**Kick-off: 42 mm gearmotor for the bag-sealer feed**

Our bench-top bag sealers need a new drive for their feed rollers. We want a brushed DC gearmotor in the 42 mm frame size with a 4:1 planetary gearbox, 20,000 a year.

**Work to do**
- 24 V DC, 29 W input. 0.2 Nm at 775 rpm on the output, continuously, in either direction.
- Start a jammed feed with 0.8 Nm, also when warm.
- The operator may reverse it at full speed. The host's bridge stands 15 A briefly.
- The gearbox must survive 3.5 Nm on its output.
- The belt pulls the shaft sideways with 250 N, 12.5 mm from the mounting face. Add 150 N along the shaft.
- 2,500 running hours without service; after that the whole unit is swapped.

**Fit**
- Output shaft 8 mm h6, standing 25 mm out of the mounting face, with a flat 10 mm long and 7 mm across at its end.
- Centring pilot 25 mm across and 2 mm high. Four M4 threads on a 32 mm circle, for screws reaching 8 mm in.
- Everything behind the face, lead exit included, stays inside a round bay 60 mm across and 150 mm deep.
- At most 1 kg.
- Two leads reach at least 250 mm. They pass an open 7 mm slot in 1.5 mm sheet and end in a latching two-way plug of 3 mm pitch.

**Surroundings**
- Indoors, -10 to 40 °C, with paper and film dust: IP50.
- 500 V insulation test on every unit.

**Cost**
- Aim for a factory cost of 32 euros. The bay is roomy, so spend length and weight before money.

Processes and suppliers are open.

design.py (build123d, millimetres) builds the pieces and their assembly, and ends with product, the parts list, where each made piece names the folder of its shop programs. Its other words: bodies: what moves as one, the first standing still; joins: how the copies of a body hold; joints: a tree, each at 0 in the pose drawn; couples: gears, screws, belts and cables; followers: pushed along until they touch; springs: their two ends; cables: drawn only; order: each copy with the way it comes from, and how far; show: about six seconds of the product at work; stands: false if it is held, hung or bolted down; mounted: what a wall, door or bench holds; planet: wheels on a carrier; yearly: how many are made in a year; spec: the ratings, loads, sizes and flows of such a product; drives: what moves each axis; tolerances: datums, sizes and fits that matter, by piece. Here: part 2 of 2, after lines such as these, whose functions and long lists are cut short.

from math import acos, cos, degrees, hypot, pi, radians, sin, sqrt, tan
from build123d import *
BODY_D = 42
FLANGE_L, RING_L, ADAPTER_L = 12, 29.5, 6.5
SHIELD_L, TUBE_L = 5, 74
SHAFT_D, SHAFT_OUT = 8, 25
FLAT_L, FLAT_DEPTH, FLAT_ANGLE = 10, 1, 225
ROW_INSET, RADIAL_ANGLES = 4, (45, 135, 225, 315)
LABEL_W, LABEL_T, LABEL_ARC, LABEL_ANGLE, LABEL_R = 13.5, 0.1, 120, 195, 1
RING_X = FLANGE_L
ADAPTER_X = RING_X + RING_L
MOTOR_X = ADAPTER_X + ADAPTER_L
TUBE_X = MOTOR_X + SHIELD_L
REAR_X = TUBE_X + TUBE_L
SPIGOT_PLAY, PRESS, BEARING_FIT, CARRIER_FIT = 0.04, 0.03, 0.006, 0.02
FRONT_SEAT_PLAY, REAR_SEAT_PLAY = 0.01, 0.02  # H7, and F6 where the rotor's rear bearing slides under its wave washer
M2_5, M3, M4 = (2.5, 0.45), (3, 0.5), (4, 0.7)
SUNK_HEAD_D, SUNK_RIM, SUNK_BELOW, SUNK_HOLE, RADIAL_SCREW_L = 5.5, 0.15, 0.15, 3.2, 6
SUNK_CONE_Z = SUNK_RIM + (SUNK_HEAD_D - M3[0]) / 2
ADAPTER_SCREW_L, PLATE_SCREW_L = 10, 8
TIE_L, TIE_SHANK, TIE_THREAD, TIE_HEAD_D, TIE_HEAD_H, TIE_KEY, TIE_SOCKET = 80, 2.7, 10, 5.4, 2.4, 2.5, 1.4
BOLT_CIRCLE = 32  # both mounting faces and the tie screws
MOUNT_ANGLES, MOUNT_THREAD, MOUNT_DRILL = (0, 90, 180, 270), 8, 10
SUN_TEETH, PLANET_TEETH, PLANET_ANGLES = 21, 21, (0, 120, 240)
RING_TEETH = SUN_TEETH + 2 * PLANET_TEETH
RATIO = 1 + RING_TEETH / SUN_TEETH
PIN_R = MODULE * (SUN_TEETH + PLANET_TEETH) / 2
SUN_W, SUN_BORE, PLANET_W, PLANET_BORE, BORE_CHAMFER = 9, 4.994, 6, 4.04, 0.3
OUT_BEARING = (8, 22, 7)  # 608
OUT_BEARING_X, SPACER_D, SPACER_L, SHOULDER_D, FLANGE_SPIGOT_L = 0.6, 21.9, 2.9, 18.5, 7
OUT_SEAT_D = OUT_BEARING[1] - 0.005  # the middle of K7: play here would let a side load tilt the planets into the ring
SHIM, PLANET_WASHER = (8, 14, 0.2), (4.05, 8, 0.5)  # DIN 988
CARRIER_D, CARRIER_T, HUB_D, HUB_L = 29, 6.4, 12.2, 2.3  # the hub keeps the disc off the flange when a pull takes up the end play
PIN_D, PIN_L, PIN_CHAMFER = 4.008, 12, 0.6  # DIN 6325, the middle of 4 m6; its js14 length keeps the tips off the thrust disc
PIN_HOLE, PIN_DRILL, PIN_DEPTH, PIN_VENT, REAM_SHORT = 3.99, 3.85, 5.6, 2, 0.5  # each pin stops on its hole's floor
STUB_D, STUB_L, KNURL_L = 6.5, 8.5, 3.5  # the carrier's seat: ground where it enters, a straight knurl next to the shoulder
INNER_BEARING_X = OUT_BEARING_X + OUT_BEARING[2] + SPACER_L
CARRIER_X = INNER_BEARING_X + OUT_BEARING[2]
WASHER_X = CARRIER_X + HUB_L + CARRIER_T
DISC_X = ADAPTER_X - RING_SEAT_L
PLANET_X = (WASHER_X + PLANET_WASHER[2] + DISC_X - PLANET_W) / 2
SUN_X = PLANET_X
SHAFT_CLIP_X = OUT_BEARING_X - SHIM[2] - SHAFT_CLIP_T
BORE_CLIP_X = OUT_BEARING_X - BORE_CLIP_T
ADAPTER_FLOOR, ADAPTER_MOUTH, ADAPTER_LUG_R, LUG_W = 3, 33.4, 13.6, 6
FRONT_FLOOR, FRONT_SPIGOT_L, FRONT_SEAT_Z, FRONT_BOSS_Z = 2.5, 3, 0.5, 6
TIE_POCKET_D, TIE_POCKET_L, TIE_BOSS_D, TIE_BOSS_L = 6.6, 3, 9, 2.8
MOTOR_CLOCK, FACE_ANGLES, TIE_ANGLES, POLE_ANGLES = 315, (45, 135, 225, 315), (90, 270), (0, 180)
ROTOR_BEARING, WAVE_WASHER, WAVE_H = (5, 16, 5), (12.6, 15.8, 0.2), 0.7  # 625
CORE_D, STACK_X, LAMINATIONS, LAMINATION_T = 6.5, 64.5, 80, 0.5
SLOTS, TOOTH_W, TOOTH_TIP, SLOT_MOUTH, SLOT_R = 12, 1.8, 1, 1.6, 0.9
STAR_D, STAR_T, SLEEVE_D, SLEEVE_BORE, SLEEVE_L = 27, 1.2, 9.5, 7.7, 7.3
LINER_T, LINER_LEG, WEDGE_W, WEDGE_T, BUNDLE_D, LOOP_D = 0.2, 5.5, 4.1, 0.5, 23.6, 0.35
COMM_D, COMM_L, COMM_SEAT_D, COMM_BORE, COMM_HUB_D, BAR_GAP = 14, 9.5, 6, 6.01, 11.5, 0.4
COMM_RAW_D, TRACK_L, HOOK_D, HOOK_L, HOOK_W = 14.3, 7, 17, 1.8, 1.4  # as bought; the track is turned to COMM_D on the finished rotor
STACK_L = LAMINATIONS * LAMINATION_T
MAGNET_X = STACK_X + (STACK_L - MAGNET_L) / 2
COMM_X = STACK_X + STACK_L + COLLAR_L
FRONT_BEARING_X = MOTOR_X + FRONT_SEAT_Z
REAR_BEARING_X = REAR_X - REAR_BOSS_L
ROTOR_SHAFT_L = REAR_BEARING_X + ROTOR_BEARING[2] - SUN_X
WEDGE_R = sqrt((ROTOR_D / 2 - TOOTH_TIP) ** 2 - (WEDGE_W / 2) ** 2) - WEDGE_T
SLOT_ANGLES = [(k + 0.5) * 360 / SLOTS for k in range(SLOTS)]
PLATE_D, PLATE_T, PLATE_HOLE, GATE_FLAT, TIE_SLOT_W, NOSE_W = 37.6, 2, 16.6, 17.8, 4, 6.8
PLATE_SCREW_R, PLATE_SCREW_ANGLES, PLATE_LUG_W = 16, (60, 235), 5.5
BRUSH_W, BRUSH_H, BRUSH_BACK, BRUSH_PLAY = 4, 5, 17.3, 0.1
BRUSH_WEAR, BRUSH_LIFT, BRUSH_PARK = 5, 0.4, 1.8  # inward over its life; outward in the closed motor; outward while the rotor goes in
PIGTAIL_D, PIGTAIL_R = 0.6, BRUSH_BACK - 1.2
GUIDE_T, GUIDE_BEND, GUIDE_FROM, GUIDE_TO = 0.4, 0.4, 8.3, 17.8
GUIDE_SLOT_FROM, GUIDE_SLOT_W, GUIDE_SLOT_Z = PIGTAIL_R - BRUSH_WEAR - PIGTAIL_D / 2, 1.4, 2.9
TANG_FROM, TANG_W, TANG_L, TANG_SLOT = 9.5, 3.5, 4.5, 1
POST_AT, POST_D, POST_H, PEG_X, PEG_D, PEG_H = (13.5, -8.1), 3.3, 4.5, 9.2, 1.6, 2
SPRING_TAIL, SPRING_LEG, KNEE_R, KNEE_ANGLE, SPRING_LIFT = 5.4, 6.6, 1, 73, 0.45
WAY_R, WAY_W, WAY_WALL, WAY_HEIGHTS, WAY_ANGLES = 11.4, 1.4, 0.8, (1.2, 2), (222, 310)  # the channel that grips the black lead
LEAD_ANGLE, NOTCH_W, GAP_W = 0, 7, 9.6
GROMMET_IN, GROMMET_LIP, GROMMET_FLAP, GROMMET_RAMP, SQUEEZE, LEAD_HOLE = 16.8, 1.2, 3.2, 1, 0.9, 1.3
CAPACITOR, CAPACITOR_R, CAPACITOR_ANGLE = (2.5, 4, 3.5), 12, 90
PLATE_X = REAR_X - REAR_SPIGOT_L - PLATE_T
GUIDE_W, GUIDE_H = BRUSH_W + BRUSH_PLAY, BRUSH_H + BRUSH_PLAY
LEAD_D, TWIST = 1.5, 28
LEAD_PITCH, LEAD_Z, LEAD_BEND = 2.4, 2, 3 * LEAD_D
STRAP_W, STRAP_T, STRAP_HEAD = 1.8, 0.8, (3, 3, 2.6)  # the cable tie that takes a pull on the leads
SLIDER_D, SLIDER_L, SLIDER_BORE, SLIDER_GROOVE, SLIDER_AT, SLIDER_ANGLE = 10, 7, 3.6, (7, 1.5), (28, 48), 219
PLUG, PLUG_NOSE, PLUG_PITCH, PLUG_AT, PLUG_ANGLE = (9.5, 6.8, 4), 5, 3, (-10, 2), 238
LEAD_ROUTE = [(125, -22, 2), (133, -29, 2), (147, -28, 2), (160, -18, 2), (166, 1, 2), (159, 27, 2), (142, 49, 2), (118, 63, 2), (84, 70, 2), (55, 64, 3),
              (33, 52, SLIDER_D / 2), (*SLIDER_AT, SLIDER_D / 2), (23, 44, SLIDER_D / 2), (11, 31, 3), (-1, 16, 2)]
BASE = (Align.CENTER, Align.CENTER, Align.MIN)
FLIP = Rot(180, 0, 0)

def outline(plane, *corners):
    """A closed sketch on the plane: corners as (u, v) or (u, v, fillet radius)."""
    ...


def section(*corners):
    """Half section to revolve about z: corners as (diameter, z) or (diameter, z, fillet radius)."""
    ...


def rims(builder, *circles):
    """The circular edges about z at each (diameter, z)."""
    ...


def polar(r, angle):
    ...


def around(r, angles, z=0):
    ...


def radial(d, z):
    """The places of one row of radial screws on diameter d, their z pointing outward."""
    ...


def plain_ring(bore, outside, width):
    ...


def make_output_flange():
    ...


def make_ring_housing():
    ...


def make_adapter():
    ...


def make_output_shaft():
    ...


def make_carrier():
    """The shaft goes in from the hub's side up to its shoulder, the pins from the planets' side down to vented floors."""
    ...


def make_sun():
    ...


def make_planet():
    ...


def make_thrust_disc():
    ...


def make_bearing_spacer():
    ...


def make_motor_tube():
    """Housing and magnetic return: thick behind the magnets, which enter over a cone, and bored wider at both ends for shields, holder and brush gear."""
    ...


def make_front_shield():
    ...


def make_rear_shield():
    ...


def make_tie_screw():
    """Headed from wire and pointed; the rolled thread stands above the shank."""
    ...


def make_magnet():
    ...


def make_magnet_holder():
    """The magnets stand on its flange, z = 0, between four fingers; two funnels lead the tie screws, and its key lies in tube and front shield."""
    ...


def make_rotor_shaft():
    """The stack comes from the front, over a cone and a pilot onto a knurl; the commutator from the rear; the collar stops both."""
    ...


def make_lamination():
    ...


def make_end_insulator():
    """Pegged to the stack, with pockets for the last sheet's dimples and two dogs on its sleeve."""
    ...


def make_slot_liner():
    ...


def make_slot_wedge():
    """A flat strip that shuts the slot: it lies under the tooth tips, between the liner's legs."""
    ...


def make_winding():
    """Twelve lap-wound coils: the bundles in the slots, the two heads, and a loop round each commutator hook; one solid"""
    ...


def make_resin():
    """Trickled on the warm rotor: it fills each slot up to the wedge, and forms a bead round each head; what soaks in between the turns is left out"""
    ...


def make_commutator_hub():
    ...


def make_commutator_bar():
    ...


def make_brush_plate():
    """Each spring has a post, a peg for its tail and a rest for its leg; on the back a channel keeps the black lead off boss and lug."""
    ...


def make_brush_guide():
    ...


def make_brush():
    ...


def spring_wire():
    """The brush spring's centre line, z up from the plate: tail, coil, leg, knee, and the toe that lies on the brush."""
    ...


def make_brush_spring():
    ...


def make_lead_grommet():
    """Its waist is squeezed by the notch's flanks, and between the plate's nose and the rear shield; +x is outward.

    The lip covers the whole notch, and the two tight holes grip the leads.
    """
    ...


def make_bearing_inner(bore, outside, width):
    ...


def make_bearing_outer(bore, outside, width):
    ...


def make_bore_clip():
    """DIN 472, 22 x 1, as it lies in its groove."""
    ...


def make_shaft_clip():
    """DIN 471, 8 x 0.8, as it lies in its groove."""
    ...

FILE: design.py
def make_wave_washer():
    """Three waves, pressed from 1.2 mm free height to WAVE_H."""
    bore, outside, t = WAVE_WASHER
    swing, steps = (WAVE_H - t) / 2, 6
    with BuildPart() as washer:
        for first in range(0, 360, 60):
            stations = [first + 60 * k / steps for k in range(steps + 1)]
            loft([outline(Plane.XZ.rotated((0, 0, a)), (bore / 2, z), (outside / 2, z), (outside / 2, z + t), (bore / 2, z + t))
                  for a in stations for z in [swing * (1 - cos(radians(3 * a)))]])
    return washer.part


def make_planet_pin():
    with BuildPart() as pin:
        Cylinder(PIN_D / 2, PIN_L, align=BASE)
        chamfer(rims(pin, (PIN_D, 0), (PIN_D, PIN_L)), PIN_CHAMFER)
    return pin.part


def make_radial_screw():
    """ISO 14581, M3, with a T10 recess; z = 0 is the top of its head."""
    d = M3[0]
    with BuildPart() as screw:
        revolve(section((0, 0), (SUNK_HEAD_D, 0), (SUNK_HEAD_D, -SUNK_RIM), (d, -SUNK_CONE_Z), (d, 0.3 - RADIAL_SCREW_L),
                        (d - 0.6, -RADIAL_SCREW_L), (0, -RADIAL_SCREW_L)), Axis.Z)
        with BuildSketch():
            Circle(1.4)
            with PolarLocations(1.5, 6):
                Circle(0.5, mode=Mode.SUBTRACT)
        extrude(amount=-1.1, mode=Mode.SUBTRACT)
    return screw.part


def make_cap_screw(thread, length, head_d, head_h, key):
    d, tip = thread[0], 0.7 * thread[1]
    with BuildPart() as screw:
        revolve(section((0, head_h), (head_d, head_h, 0.3), (head_d, 0), (d, 0), (d, tip - length), (d - 2 * tip, -length), (0, -length)), Axis.Z)
        with BuildSketch(Plane.XY.offset(head_h)):
            RegularPolygon(key / 2, 6, major_radius=False)
        extrude(amount=-0.55 * head_h, mode=Mode.SUBTRACT)
    return screw.part


def make_pan_screw(thread, length, head_d, head_h):
    d, tip = thread[0], 0.7 * thread[1]
    with BuildPart() as screw:
        revolve(section((0, head_h), (head_d, head_h, 0.55 * head_h), (head_d, 0), (d, 0), (d, tip - length), (d - 2 * tip, -length),
                        (0, -length)), Axis.Z)
        with BuildSketch(Plane.XY.offset(head_h)):
            Rectangle(0.9 * d, 0.2 * d)
            Rectangle(0.2 * d, 0.9 * d)
        extrude(amount=-0.55 * head_h, mode=Mode.SUBTRACT)
    return screw.part


def make_label():
    with BuildPart() as label:
        with BuildSketch(Plane.YZ):
            RectangleRounded(BODY_D * sin(radians(LABEL_ARC / 2)), LABEL_W, LABEL_R)
        extrude(amount=BODY_D)
        Cylinder(BODY_D / 2 + LABEL_T, 2 * LABEL_W, mode=Mode.INTERSECT)
        Cylinder(BODY_D / 2, 2 * LABEL_W, mode=Mode.SUBTRACT)
    return label.part


def make_capacitor():
    with BuildPart() as capacitor:
        Box(*CAPACITOR, align=BASE)
        fillet(capacitor.edges().group_by(Axis.Z)[1] + capacitor.edges().group_by(Axis.Z)[2], 0.7)
    return capacitor.part


def make_cable_tie():
    """Drawn tight round both leads, which run along x; its head bears on the lead grommet."""
    with BuildPart() as tie:
        with BuildSketch(Plane.YZ):
            SlotCenterToCenter(LEAD_PITCH, LEAD_D + 2 * STRAP_T)
        extrude(amount=STRAP_W / 2, both=True)
        with Locations((0, 0, LEAD_D / 2)):
            Box(*STRAP_HEAD, align=BASE)
        with BuildSketch(Plane.YZ):
            SlotCenterToCenter(LEAD_PITCH, LEAD_D)
        extrude(amount=STRAP_W, both=True, mode=Mode.SUBTRACT)
    return tie.part


def make_cable_grommet():
    """The loose panel grommet that rides on the leads."""
    groove_d, groove_w = SLIDER_GROOVE
    back, front, at = -SLIDER_L / 2, SLIDER_L / 2, -SLIDER_L / 4
    with BuildPart() as grommet:
        revolve(section((SLIDER_BORE, back), (SLIDER_D, back, 1), (SLIDER_D, at), (groove_d, at), (groove_d, at + groove_w),
                        (SLIDER_D, at + groove_w), (SLIDER_D, front, 2), (SLIDER_BORE, front)), Axis.Z)
    return grommet.part


def make_plug():
    """Micro-Fit 3.0 receptacle, two ways in one row, with its latch; the leads enter at x = 0."""
    length, width, height = PLUG
    with BuildPart() as plug:
        Box(length, width, height, align=(Align.MIN, Align.CENTER, Align.MIN))
        with BuildSketch(Plane.YZ.offset(length)):
            with Locations((0, height / 2)):
                with GridLocations(PLUG_PITCH, 0, 2, 1):
                    RectangleRounded(2.5, 2.5, 0.4)
                    Rectangle(1.2, 1.2, mode=Mode.SUBTRACT)
        extrude(amount=PLUG_NOSE)
        extrude(outline(Plane.XZ, (2, height + 0.8), (6, height + 0.8), (6, height), (7.5, height), (7.5, height + 0.8), (12, height + 0.8),
                        (12, height), (13.5, height + 0.8), (13.5, height + 1.6), (2, height + 1.6)), 1.4, both=True)
    return plug.part


# ---------------------------------------------------------------- places

def at(x, angle=0):
    """On the axis at station x, turned by angle."""
    return Pos(x, 0, BODY_D / 2) * Rot(0, 90, 0) * Rot(0, 0, angle)


def motor(x, angle=0):
    return at(x, MOTOR_CLOCK + angle)


def spot(place, x=0, y=0, z=0):
    return [round(v, 3) for v in (place * Pos(x, y, z)).position]


def way(place, x=0, y=0, z=0):
    return [round(v, 3) for v in ((place * Pos(x, y, z)).position - place.position).normalized()]


poles = [motor(PLATE_X, a) for a in POLE_ANGLES]
springs = [pole * Pos(*POST_AT, -SPRING_LIFT) * FLIP * Rot(0, 0, -90) for pole in poles]
radial_screws = [at(0) * place for x in (RING_X + ROW_INSET, ADAPTER_X - ROW_INSET) for place in radial(BODY_D - 2 * SUNK_BELOW, x)]
lead_exit = motor(PLATE_X + PLATE_T, LEAD_ANGLE)
strap_place = lead_exit * Pos(GROMMET_IN - STRAP_HEAD[0] / 2, 0, LEAD_Z)
capacitor_place = motor(PLATE_X + PLATE_T, CAPACITOR_ANGLE) * Pos(CAPACITOR_R, 0, 0)
plug_place = Pos(*PLUG_AT, 0) * Rot(0, 0, PLUG_ANGLE)

if __name__ == "__main__":
    planet, pin, planet_washer = make_planet(), make_planet_pin(), plain_ring(*PLANET_WASHER)
    out_inner, out_outer = make_bearing_inner(*OUT_BEARING), make_bearing_outer(*OUT_BEARING)
    rotor_inner, rotor_outer = make_bearing_inner(*ROTOR_BEARING), make_bearing_outer(*ROTOR_BEARING)
    lamination, insulator, bar = make_lamination(), make_end_insulator(), make_commutator_bar()
    liner, wedge = make_slot_liner(), make_slot_wedge()
    magnet, guide, brush, spring = make_magnet(), make_brush_guide(), make_brush(), make_brush_spring()
    radial_screw, adapter_screw = make_radial_screw(), make_cap_screw(M3, ADAPTER_SCREW_L, 5.5, 3, 2.5)
    tie_screw, plate_screw = make_tie_screw(), make_pan_screw(M2_5, PLATE_SCREW_L, 5, 2.1)
    assembly = Compound(children=[
        at(0) * make_output_flange(),  # Output flange-1
        at(RING_X) * make_ring_housing(),  # Ring housing-1
        at(ADAPTER_X) * make_adapter(),  # Adapter-1
        at(RING_X + RING_L / 2, LABEL_ANGLE) * make_label(),  # Label-1
        *[place * radial_screw for place in radial_screws],  # Radial screw, thread lock
        *[at(MOTOR_X - ADAPTER_FLOOR) * place * FLIP * adapter_screw for place in around(BOLT_CIRCLE / 2, MOUNT_ANGLES)],  # Adapter screw, thread lock
        at(0, FLAT_ANGLE) * make_output_shaft(),  # Output shaft-1
        *[at(x) * out_inner for x in (OUT_BEARING_X, INNER_BEARING_X)],  # Output bearing inner ring
        *[at(x) * out_outer for x in (OUT_BEARING_X, INNER_BEARING_X)],  # Output bearing outer ring
        at(INNER_BEARING_X - SPACER_L) * make_bearing_spacer(),  # Bearing spacer-1
        at(BORE_CLIP_X) * make_bore_clip(),  # Bore circlip-1
        at(SHAFT_CLIP_X) * make_shaft_clip(),  # Shaft circlip-1
        at(OUT_BEARING_X - SHIM[2]) * plain_ring(*SHIM),  # Shim-1
        at(CARRIER_X) * make_carrier(),  # Carrier-1
        *[at(WASHER_X - PIN_DEPTH) * place * pin for place in around(PIN_R, PLANET_ANGLES)],  # Planet pin
        *[at(WASHER_X) * place * planet_washer for place in around(PIN_R, PLANET_ANGLES)],  # Planet washer
        *[at(PLANET_X) * place * planet for place in around(PIN_R, PLANET_ANGLES)],  # Planet gear
        at(DISC_X) * make_thrust_disc(),  # Thrust disc-1
        at(SUN_X) * make_sun(),  # Sun gear-1
        motor(MOTOR_X) * make_front_shield(),  # Front shield-1
        motor(TUBE_X, LEAD_ANGLE) * make_motor_tube(),  # Motor tube-1
        motor(REAR_X) * make_rear_shield(),  # Rear shield-1
        *[motor(REAR_X + SHIELD_L - TIE_POCKET_L) * place * tie_screw for place in around(BOLT_CIRCLE / 2, TIE_ANGLES)],  # Tie screw, thread lock
        motor(MAGNET_X) * make_magnet_holder(),  # Magnet holder-1
        *[motor(MAGNET_X, a) * magnet for a in POLE_ANGLES],  # Magnet
        motor(SUN_X) * make_rotor_shaft(),  # Rotor shaft-1
        *[motor(x) * rotor_inner for x in (FRONT_BEARING_X, REAR_BEARING_X)],  # Rotor bearing inner ring
        *[motor(x) * rotor_outer for x in (FRONT_BEARING_X, REAR_BEARING_X)],  # Rotor bearing outer ring
        motor(REAR_BEARING_X + ROTOR_BEARING[2]) * make_wave_washer(),  # Wave washer-1
        *[motor(STACK_X + k * LAMINATION_T) * lamination for k in range(LAMINATIONS)],  # Rotor lamination
        motor(STACK_X) * FLIP * insulator,  # End insulator-1
        motor(STACK_X + STACK_L) * insulator,  # End insulator-2
        *[motor(STACK_X - STAR_T, a) * liner for a in SLOT_ANGLES],  # Slot liner
        motor(STACK_X - STAR_T) * make_winding(),  # Rotor winding-1
        *[motor(STACK_X - STAR_T, a) * Pos(WEDGE_R + WEDGE_T, 0, 0) * Rot(0, -90, 0) * wedge for a in SLOT_ANGLES],  # Slot wedge
        motor(STACK_X - STAR_T) * make_resin(),  # Trickle resin-1
        motor(COMM_X) * make_commutator_hub(),  # Commutator hub-1
        *[motor(COMM_X, a) * bar for a in SLOT_ANGLES],  # Commutator bar
        motor(PLATE_X) * make_brush_plate(),  # Brush plate-1
        *[motor(PLATE_X) * place * FLIP * plate_screw for place in around(PLATE_SCREW_R, PLATE_SCREW_ANGLES)],  # Plate screw, thread lock
        *[pole * guide for pole in poles],  # Brush guide
        *[pole * brush for pole in poles],  # Carbon brush
        *[place * spring for place in springs],  # Brush spring
        capacitor_place * make_capacitor(),  # Capacitor-1
        lead_exit * make_lead_grommet(),  # Lead grommet-1
        strap_place * make_cable_tie(),  # Cable tie-1
        Pos(*SLIDER_AT, SLIDER_D / 2) * Rot(0, 0, SLIDER_ANGLE) * Rot(0, -90, 0) * make_cable_grommet(),  # Cable grommet-1
        plug_place * make_plug(),  # Plug-1
    ])


# ---------------------------------------------------------------- wiring

def stop(place, point, heading, body="housing"):
    return [body, spot(place, *point), way(place, *heading)]


def twisted(side):
    """One lead of the twisted pair from the lead grommet to the plug; side is 1 or -1."""
    start, end = lead_exit * Pos(BODY_D / 2 + GROMMET_LIP, 0, LEAD_Z), plug_place * Pos(-3, 0, PLUG[2] / 2)
    route = Spline(start.position, *LEAD_ROUTE, end.position, tangents=(way(lead_exit, 1), way(plug_place, 1)), tangent_scalars=(1, 1))
    quarters = 4 * round(route.length / TWIST) + 1
    points = []
    for k in range(1, quarters):
        along = route % (k / quarters)
        level = Vector(0, 0, 1).cross(along).normalized()
        across = (level * sin(k * pi / 2) - along.cross(level) * cos(k * pi / 2)) * side
        heading = along + along.cross(across) * (pi * LEAD_D / TWIST)
        points.append(["housing", [round(v, 2) for v in route @ (k / quarters) + across * (LEAD_D + 0.1) / 2], [round(v, 3) for v in heading.normalized()]])
    return points


def lead(side, inside):
    """From a tang, round a slack bend, through cable tie and grommet, and along the table to the plug."""
    y = side * LEAD_PITCH / 2
    return [*inside, stop(lead_exit, (STRAP_X, y, LEAD_Z), (1, 0, 0)), stop(lead_exit, (BODY_D / 2 + GROMMET_LIP, y, LEAD_Z), (1, 0, 0)),
            *twisted(side), stop(plug_place, (0, side * PLUG_PITCH / 2, PLUG[2] / 2), (1, 0, 0))]


TANG_X, TANG_Y, TANG_Z = TANG_FROM + TANG_W / 2, GUIDE_W / 2 + GUIDE_T + TANG_L, PLATE_T + GUIDE_T
STRAP_X = GROMMET_IN - (STRAP_HEAD[0] + STRAP_W) / 2
BEND_X, BEND_Y = STRAP_X - LEAD_BEND, LEAD_PITCH / 2 + LEAD_BEND
plate = motor(PLATE_X)
red_lead = lead(1, [stop(plate, (BEND_X, BEND_Y, TANG_Z + LEAD_D / 2), (0, -1, 0.15))])
black_lead = lead(-1, [stop(plate, (-BEND_X - 0.3, -BEND_Y + 0.7, TANG_Z + LEAD_D / 2), (0.4, -1, 0)),
                       *[stop(motor(PLATE_X, a), (WAY_R, 0, PLATE_T + LEAD_D / 2), (0, 1, 0)) for a in range(WAY_ANGLES[0] + 4, WAY_ANGLES[1], 20)],
                       stop(plate, (BEND_X, -BEND_Y, PLATE_T + LEAD_Z - 0.5), (0.2, 1, 0.15))])
capacitor_leads = [[stop(capacitor_place, (0, side * CAPACITOR[1] / 2, 1), (0, side, 0)),
                    stop(motor(PLATE_X, CAPACITOR_ANGLE + side * 30), (WAY_R, 0, PLATE_T + 1), (0, side, 0)),
                    stop(plate, (-side * TANG_X, TANG_Y - 0.5, TANG_Z + PIGTAIL_D / 2), (-side, -0.6, 0))] for side in (1, -1)]
pigtails = [[stop(pole, (PIGTAIL_R, BRUSH_W / 2, -GUIDE_SLOT_Z), (0, 1, 0), f"brush {k}"),
             stop(pole, ((PIGTAIL_R + GUIDE_FROM + 1) / 2, GUIDE_W + 2.5, -GUIDE_SLOT_Z), (-1, 0, 0)),
             stop(pole, (GUIDE_FROM + 1, GUIDE_W / 2 + GUIDE_T, -GUIDE_SLOT_Z), (0, -1, 0))] for k, pole in enumerate(poles, 1)]
spring_tail, spring_toe = spring_wire()[1] @ 0, spring_wire()[-1] @ 1


# ---------------------------------------------------------------- product

def copies(name, count, first=1):
    return [f"{name}-{k}" for k in range(first, first + count)]


def put(names, direction=None, travel=20, **more):
    step = {"put": [names] if isinstance(names, str) else names, **more}
    return {**step, "from": direction, "travel": travel} if direction else step


def made(folder, material, finish, **more):
    return {"folder": folder, "material": material, "finish": finish, **more}


def bought(name, material, finish, grams, **more):
    return {"bought": name, "material": material, "finish": finish, "grams": grams, **more}


def bearing(name, k):
    return [f"{name} bearing inner ring-{k}", f"{name} bearing outer ring-{k}"]


FRONT, REAR, AXIS = [-1, 0, 0], [1, 0, 0], [1, 0, 0]
laminations, liners, bars = copies("Rotor lamination", LAMINATIONS), copies("Slot liner", SLOTS), copies("Commutator bar", SLOTS)
wedges = copies("Slot wedge", SLOTS)
COMMUTATOR = f"moulded hook commutator, 12 bars, {COMM_RAW_D} x 6 x 9.5, with two clocking notches"
RATED_NM, STALL_NM, GEARBOX_NM, RATED_RPM = 0.2, 1.2, 3.5, 775

product = {
    "name": "Brushed DC gearmotor 42 mm, 24 V, with 4:1 planetary gearbox",
    "yearly": 20000,
    "pieces": {
        "Output flange": made("output_flange", "aluminium 6061-T6", "aluminium"),
        "Ring housing": made("ring_housing", "alloy steel 42CrMo4", "steel"),
        "Adapter": made("adapter", "zinc", "zinc"),
        "Output shaft": made("output_shaft", "steel C45", "blackened steel"),
        "Bearing spacer": made("bearing_spacer", "free-cutting steel 11SMnPb30", "steel"),
        "Carrier": made("carrier", "alloy steel 42CrMo4", "steel"),
        "Planet gear": made("planet_gear", "case-hardening steel 16MnCr5", "steel"),
        "Sun gear": made("sun_gear", "case-hardening steel 16MnCr5", "steel"),
        "Thrust disc": made("thrust_disc", "spring steel", "steel"),
        "Front shield": made("front_shield", "zinc", "zinc", threads=[
            {"male": False, "d": M3[0], "pitch": M3[1], "from": [*polar(BOLT_CIRCLE / 2, a), 0],
             "to": [*polar(BOLT_CIRCLE / 2, a), SHIELD_L + FRONT_SPIGOT_L]} for a in FACE_ANGLES + TIE_ANGLES]),
        "Motor tube": made("motor_tube", "mild steel S235", "zinc steel"),
        "Rear shield": made("rear_shield", "zinc", "zinc"),
        "Tie screw, thread lock": made("tie_screw", "bolt steel 23MnB4", "zinc steel", threads=[
            {"male": True, "d": M3[0], "pitch": M3[1], "from": [0, 0, TIE_THREAD - TIE_L], "to": [0, 0, -TIE_L]}]),
        "Magnet holder": made("magnet_holder", "PBT-GF30", "black plastic"),
        "Rotor shaft": made("rotor_shaft", "steel C45", "steel"),
        "Rotor lamination": made("rotor_lamination", "electrical steel M400-50A", "steel"),
        "End insulator": made("end_insulator", "PA6-GF30 V0", "#1f7a74 plastic"),
        "Slot liner": made("slot_liner", "PET", "white plastic"),
        "Slot wedge": made("slot_wedge", "PET", "white plastic"),
        "Brush plate": made("brush_plate", "PBT-GF30 V0", "black plastic"),
        "Brush guide": made("brush_guide", "brass C260", "tin", set=True),
        "Brush spring": made("brush_spring", "stainless spring steel 301", "stainless steel", flexible=True),
        "Lead grommet": made("lead_grommet", "rubber NBR", "black rubber"),
        # The high-coercivity grade keeps its flux when the motor is reversed at full speed, also in the cold
        "Magnet": bought("ferrite arc magnet Y30H-2, R17.95 x R14 x 45, 135 degrees, diametrally oriented, supplied unmagnetised", "ferrite", "#38383a paint", 32.5),
        "Rotor winding": bought("enamelled copper wire 0.315 mm, 12 coils of 38 turns, 24 V 1.2 A", "copper", "copper", 45),
        "Trickle resin": bought("polyester trickle resin, class F", "polyester resin", "#b9772a plastic", 3),
        "Commutator hub": bought(COMMUTATOR, "bakelite", "#3a2418 plastic", 1.2),
        "Commutator bar": bought(COMMUTATOR, "copper", "copper", 0.35),
        "Carbon brush": bought("copper-graphite brush 4 x 5 x 10.6 with pigtail", "copper graphite", "#3b3230 paint", 0.7),
        "Capacitor": bought("ceramic capacitor 100 nF 100 V, motor suppression", "ceramic", "#d9a531 plastic", 0.2),
        "Plug": bought("Micro-Fit 3.0 plug, 2 ways, latching, with crimp contacts, 8.5 A", "PA6", "black plastic", 0.6),
        "Cable tie": bought("heat-stabilised cable tie 1.8 mm, cut off", "PA6", "white plastic", 0.05),
        "Cable grommet": bought("rubber cable grommet for a 7 mm hole", "rubber", "black rubber", 0.5),
        "Label": bought("self-adhesive polyester label 44 x 13.5", "PET", "#e4e6ea plastic", 0.1),
        # The 608 are sealed (2RS); the 625 are shielded (2Z) and of clearance C3, since their journals widen the inner rings
        "Output bearing inner ring": {"bought": "BEARING 608"},
        "Output bearing outer ring": {"bought": "BEARING 608"},
        "Rotor bearing inner ring": {"bought": "BEARING 625"},
        "Rotor bearing outer ring": {"bought": "BEARING 625"},
        "Wave washer": bought("wave spring washer 15.8 x 12.6 x 0.2, free height 1.2", "spring steel", "blackened steel", 0.1, flexible=True),
        "Bore circlip": bought("circlip DIN 472 22 x 1", "spring steel", "blackened steel", 1, flexible=True),
        "Shaft circlip": bought("circlip DIN 471 8 x 0.8", "spring steel", "blackened steel", 0.2, flexible=True),
        "Shim": bought("shim washer DIN 988 8 x 14 x 0.2", "spring steel", "steel", 0.2),
        "Planet washer": bought("hardened shim washer DIN 988 4 x 8 x 0.5", "spring steel", "steel", 0.15),
        "Planet pin": bought("hardened and ground dowel pin DIN 6325 4 m6 x 12", "bearing steel 100Cr6", "steel", 1.2),
        "Radial screw, thread lock": bought("countersunk Torx screw ISO 14581 M3 x 6, 8.8", "steel", "zinc steel", 0.4, threads=[
            {"male": True, "d": M3[0], "pitch": M3[1], "from": [0, 0, -SUNK_CONE_Z], "to": [0, 0, -RADIAL_SCREW_L]}]),
        "Adapter screw, thread lock": {"bought": f"ISO4762 M3x{ADAPTER_SCREW_L}"},
        "Plate screw, thread lock": {"bought": f"ISO7045 M2.5x{PLATE_SCREW_L}"},
    },
    "bodies": {
        "housing": ["Output flange-1"],
        "output": ["Output shaft-1", "Carrier-1", "Shim-1", "Shaft circlip-1", *copies("Output bearing inner ring", 2),
                   *copies("Planet pin", 3), *copies("Planet washer", 3)],
        "rotor": ["Rotor shaft-1", "Sun gear-1", "Rotor winding-1", "Trickle resin-1", "Commutator hub-1", *laminations, *liners, *wedges, *bars,
                  *copies("End insulator", 2), *copies("Rotor bearing inner ring", 2)],
        **{f"planet {k}": [f"Planet gear-{k}"] for k in (1, 2, 3)},
        **{f"brush {k}": [f"Carbon brush-{k}"] for k in (1, 2)},
    },
    "joins": [
        *[[name, "Output shaft-1", "press"] for name in ["Carrier-1", *copies("Output bearing inner ring", 2)]],
        *[[name, "Carrier-1", "press"] for name in copies("Planet pin", 3)],
        ["Shaft circlip-1", "Output shaft-1", "snap"], ["Bore circlip-1", "Output flange-1", "snap"],  # set with pliers
        *[[name, "Rotor shaft-1", "press"] for name in ["Sun gear-1", "Commutator hub-1", *laminations, *copies("Rotor bearing inner ring", 2)]],
        *[["End insulator-1", name, "press"] for name in laminations[:3]], *[["End insulator-2", name, "press"] for name in laminations[-3:]],
        *[["Rotor winding-1", name, "weld"] for name in bars],  # resistance-fused in the hooks
        *[["Trickle resin-1", name, "glue"] for name in ["Rotor winding-1", *wedges, *copies("End insulator", 2)]],
        *[[name, other, "glue"] for name in copies("Magnet", 2) for other in ("Motor tube-1", "Magnet holder-1")],
        *[[name, "Brush plate-1", "stake"] for name in copies("Brush guide", 2)],  # the tangs are folded, not upset
        ["Capacitor-1", "Brush plate-1", "glue"], ["Label-1", "Ring housing-1", "glue"],
    ],
    "joints": [
        {"name": "output", "type": "hinge", "on": "housing", "moves": "output", "at": spot(at(0)), "axis": AXIS},
        {"name": "rotor", "type": "hinge", "on": "housing", "moves": "rotor", "at": spot(at(STACK_X)), "axis": AXIS},
        *[{"name": f"planet {k}", "type": "hinge", "on": "output", "moves": f"planet {k}", "at": spot(at(PLANET_X, a), PIN_R), "axis": AXIS}
          for k, a in enumerate(PLANET_ANGLES, 1)],
        # A new brush can only lift. As it wears it moves 5 mm inward, until its pigtail meets the slot's end with 4 mm of carbon
        # still in the guide: 3,300 hours at 1.5 microns an hour. That travel is left out of the range
        *[{"name": f"brush {k}", "type": "slide", "on": "housing", "moves": f"brush {k}", "at": spot(pole, COMM_D / 2, 0, -GUIDE_H / 2),
           "axis": way(pole, 1), "range": [0, BRUSH_LIFT]} for k, pole in enumerate(poles, 1)],
    ],
    "couples": [
        {"follows": "rotor", "drive": "output", "ratio": RATIO, "between": ["Sun gear-1", "Planet gear-1"], "planet": True},
        *[{"follows": f"planet {k}", "drive": "output", "ratio": -RING_TEETH / PLANET_TEETH, "between": [f"Planet gear-{k}", "Ring housing-1"],
           "planet": True} for k in (1, 2, 3)],
    ],
    "followers": [{"joint": f"brush {k}", "between": [f"Carbon brush-{k}", *bars], "toward": -1} for k in (1, 2)],
    "springs": [{"copy": f"Brush spring-{k}", "from": ["housing", spot(place, *spring_tail)], "to": [f"brush {k}", spot(place, *spring_toe)]}
                for k, place in enumerate(springs, 1)],
    # 912 conductors in 0.41 mWb a pole (0.375 warm) give 5.9 Ncm/A (5.4 warm); with 4 ohm, 4:1 and 90% that is 0.2 Nm at 775 rpm, 1.2 Nm stalled.
    "drives": [{"joint": "output", "by": ["Motor tube-1", "Rotor winding-1"], "rated": RATED_NM, "peak": STALL_NM,
                "speed": RATED_RPM * 6, "brake": False}],
    # One rail: 24 V DC from the host machine's fused H-bridge, 1.2 A rated, 6 A at start; its stop circuit cuts this rail.
    # Plug, red lead (AWG 22), guide 1, pigtail, brush 1, commutator, coils, brush 2, pigtail, guide 2, black lead, plug.
    # The capacitor lies across the two guides. There is no brake, encoder, sensor or board.
    # A pull on the leads goes through the cable tie into the grommet, which the tube's bore holds.
    # Leads, capacitor and pigtails are soldered to the guides; the solder itself is left out
    "cables": [
        {"d": LEAD_D, "finish": "#c0281e plastic", "through": red_lead},
        {"d": LEAD_D, "finish": "black plastic", "through": black_lead},
        *[{"d": PIGTAIL_D, "finish": "copper", "through": through} for through in pigtails],
        *[{"d": PIGTAIL_D, "finish": "white plastic", "through": through} for through in capacitor_leads],
    ],
    "order": [
        {"group": "stack", "steps": [put(laminations[0]), *[put(name, REAR, 2) for name in laminations[1:]]]},  # it leaves the die interlocked
        {"group": "rotor", "steps": [
            put("Rotor shaft-1"), put("@stack", FRONT, 85),
            put("End insulator-1", FRONT, 45), put("End insulator-2", REAR, 30),
            put(["Commutator hub-1", *bars], REAR, 25),
            put(liners, FRONT, 50),
            put("Rotor winding-1", in_place="wound"),
            put(wedges, FRONT, 55),
            put("Trickle resin-1", in_place="poured"),
            # Once the resin has cured the rotor runs on its journals: the track is turned from 14.3 to 14, true within 0.01, its gaps are
            # brushed out, and tooth tips are milled in two planes to balance it to G 6.3. Those cuts differ from rotor to rotor
            put(bearing("Rotor", 1), FRONT, 35), put(bearing("Rotor", 2), REAR, 10),
            put("Sun gear-1", FRONT, 15)]},  # flush with the shaft, whose far end is on the anvil, so that no bearing takes the 3 kN
        {"group": "stator", "steps": [
            put("Magnet holder-1"), put(copies("Magnet", 2), REAR, 15),
            put("Motor tube-1", REAR, 60)]},  # until its groove ends on the key; a mandrel spreads the magnets while the glue cures
        {"group": "brush gear", "steps": [
            put("Brush plate-1"), put(copies("Brush guide", 2), FRONT, 10),
            *[put(f"Carbon brush-{k}", way(pole, 1), 15) for k, pole in enumerate(poles, 1)],
            put(copies("Brush spring", 2), FRONT, 10),  # each leg is wound up and parked behind its rest, clear of the brush
            put("Capacitor-1", REAR, 10),
            put("Lead grommet-1", REAR, 10),  # with both leads in it; the black one is pressed into its channel, and both are soldered
            put("Cable tie-1", in_place="tied")]},
        {"group": "motor", "steps": [
            put("Rear shield-1"),
            put("Wave washer-1", FRONT, 15), put("@brush gear", FRONT, 15),
            put(copies("Plate screw, thread lock", 2), FRONT, 20),
            # With their springs parked the brushes stay drawn back by themselves. The legs are then lifted off their rests and drop
            # behind the brushes; the tube can't pass a leg that is still parked.
            put("@rotor", FRONT, 25, aside={f"Carbon brush-{k}": [BRUSH_PARK * v for v in way(pole, 1)] for k, pole in enumerate(poles, 1)}),
            put("@stator", FRONT, 110), put("Front shield-1", FRONT, 35), put(copies("Tie screw, thread lock", 2), REAR, 90),
            # Only now, in the closed motor, are the magnets magnetised, so nothing has pulled at rotor or screws.
            put("Adapter-1", FRONT, 30), put(copies("Adapter screw, thread lock", 4), FRONT, 35)]},
        {"group": "carrier", "steps": [put("Carrier-1"), put(copies("Planet pin", 3), REAR, 15), put("Output shaft-1", FRONT, 15)]},

        put("Output flange-1"),
        put(bearing("Output", 2), FRONT, 25),  # pushed in by its outer ring
        put("@carrier", REAR, 50),  # a sleeve backs the bearing's inner ring
        put("Bearing spacer-1", FRONT, 40),
        put(bearing("Output", 1), FRONT, 35),  # pressed on both rings at once
        put("Bore circlip-1", FRONT, 30),
        put("Shim-1", FRONT, 30),  # picked from 0.1, 0.2 and 0.3 to suit the bearings' widths
        put("Shaft circlip-1", FRONT, 30),
        # From here on the gearbox stands on its mounting face, open end up.
        put("Ring housing-1", REAR, 30),
        *[put(f"Radial screw, thread lock-{k}", way(radial_screws[k - 1], z=1), 10) for k in (1, 2, 3, 4)],
        # The gears go in with 2 to 3 g of lithium grease, which is no piece
        put(copies("Planet washer", 3), REAR, 25), put(copies("Planet gear", 3), REAR, 25), put("Thrust disc-1", REAR, 15),
        put("@motor", REAR, 25),  # its spigot enters first; it is turned until the sun drops into mesh, and on until the holes line up
        *[put(f"Radial screw, thread lock-{k}", way(radial_screws[k - 1], z=1), 10) for k in (5, 6, 7, 8)],
        put("Label-1", way(at(0, LABEL_ANGLE), 1), 20),
        put("Cable grommet-1", [0, 0, 1], 15),
        put("Plug-1", FRONT, 25),  # its two contacts are crimped on the leads and clicked in
    ],
    "tolerances": {
        "Output flange": {"features": [{"at": [OUT_SEAT_D / 2, 0, INNER_BEARING_X], "size": "JS7"}]},
        "Rear shield": {"features": [{"at": [(ROTOR_BEARING[1] + REAR_SEAT_PLAY) / 2, 0, 0], "size": [-0.006, 0.006], "ra": 0.8}]},
        "Front shield": {"features": [{"at": [(ROTOR_BEARING[1] + FRONT_SEAT_PLAY) / 2, 0, FRONT_BOSS_Z / 2], "size": "JS7"}]},
        "Rotor shaft": {"features": [{"at": [(ROTOR_BEARING[0] + BEARING_FIT) / 2, 0, z], "size": "js5"} for z in (SUN_W, ROTOR_SHAFT_L - 2)]},
        "Sun gear": {"features": [{"at": [SUN_BORE / 2, 0, SUN_W / 2], "size": "JS5"}]},
        "Carrier": {"features": [{"at": [STUB_D / 2, 0, HUB_L], "size": "JS6"},
                                 *[{"at": [*polar(PIN_R, a), HUB_L + CARRIER_T / 2], "size": "JS6", "position": 0.03} for a in PLANET_ANGLES]]},
    },
    "show": [{"move": {"output": 720}, "seconds": 3.5, "steady": True}, {"move": {"output": 360}, "seconds": 2.5}],
    "stands": False,
    "mounted": ["Output flange-1"],
    "spec": {
        "size": [None, BODY_D, BODY_D], "grams": 760, "volts": 24, "watts": 29, "ip": 50, "rpm": RATED_RPM * RATIO,
        "mates": [["Output flange-1", f"PCD {BOLT_CIRCLE}"]],
        "loads": [{"on": "Output shaft-1", "newtons": 250, "way": [0, 0, -1], "at": spot(at(-SHAFT_OUT / 2))},
                  {"on": "Output shaft-1", "newtons": 150, "way": AXIS, "at": spot(at(-SHAFT_OUT))},
                  {"joint": "output", "newton_metres": GEARBOX_NM}],
    },
}
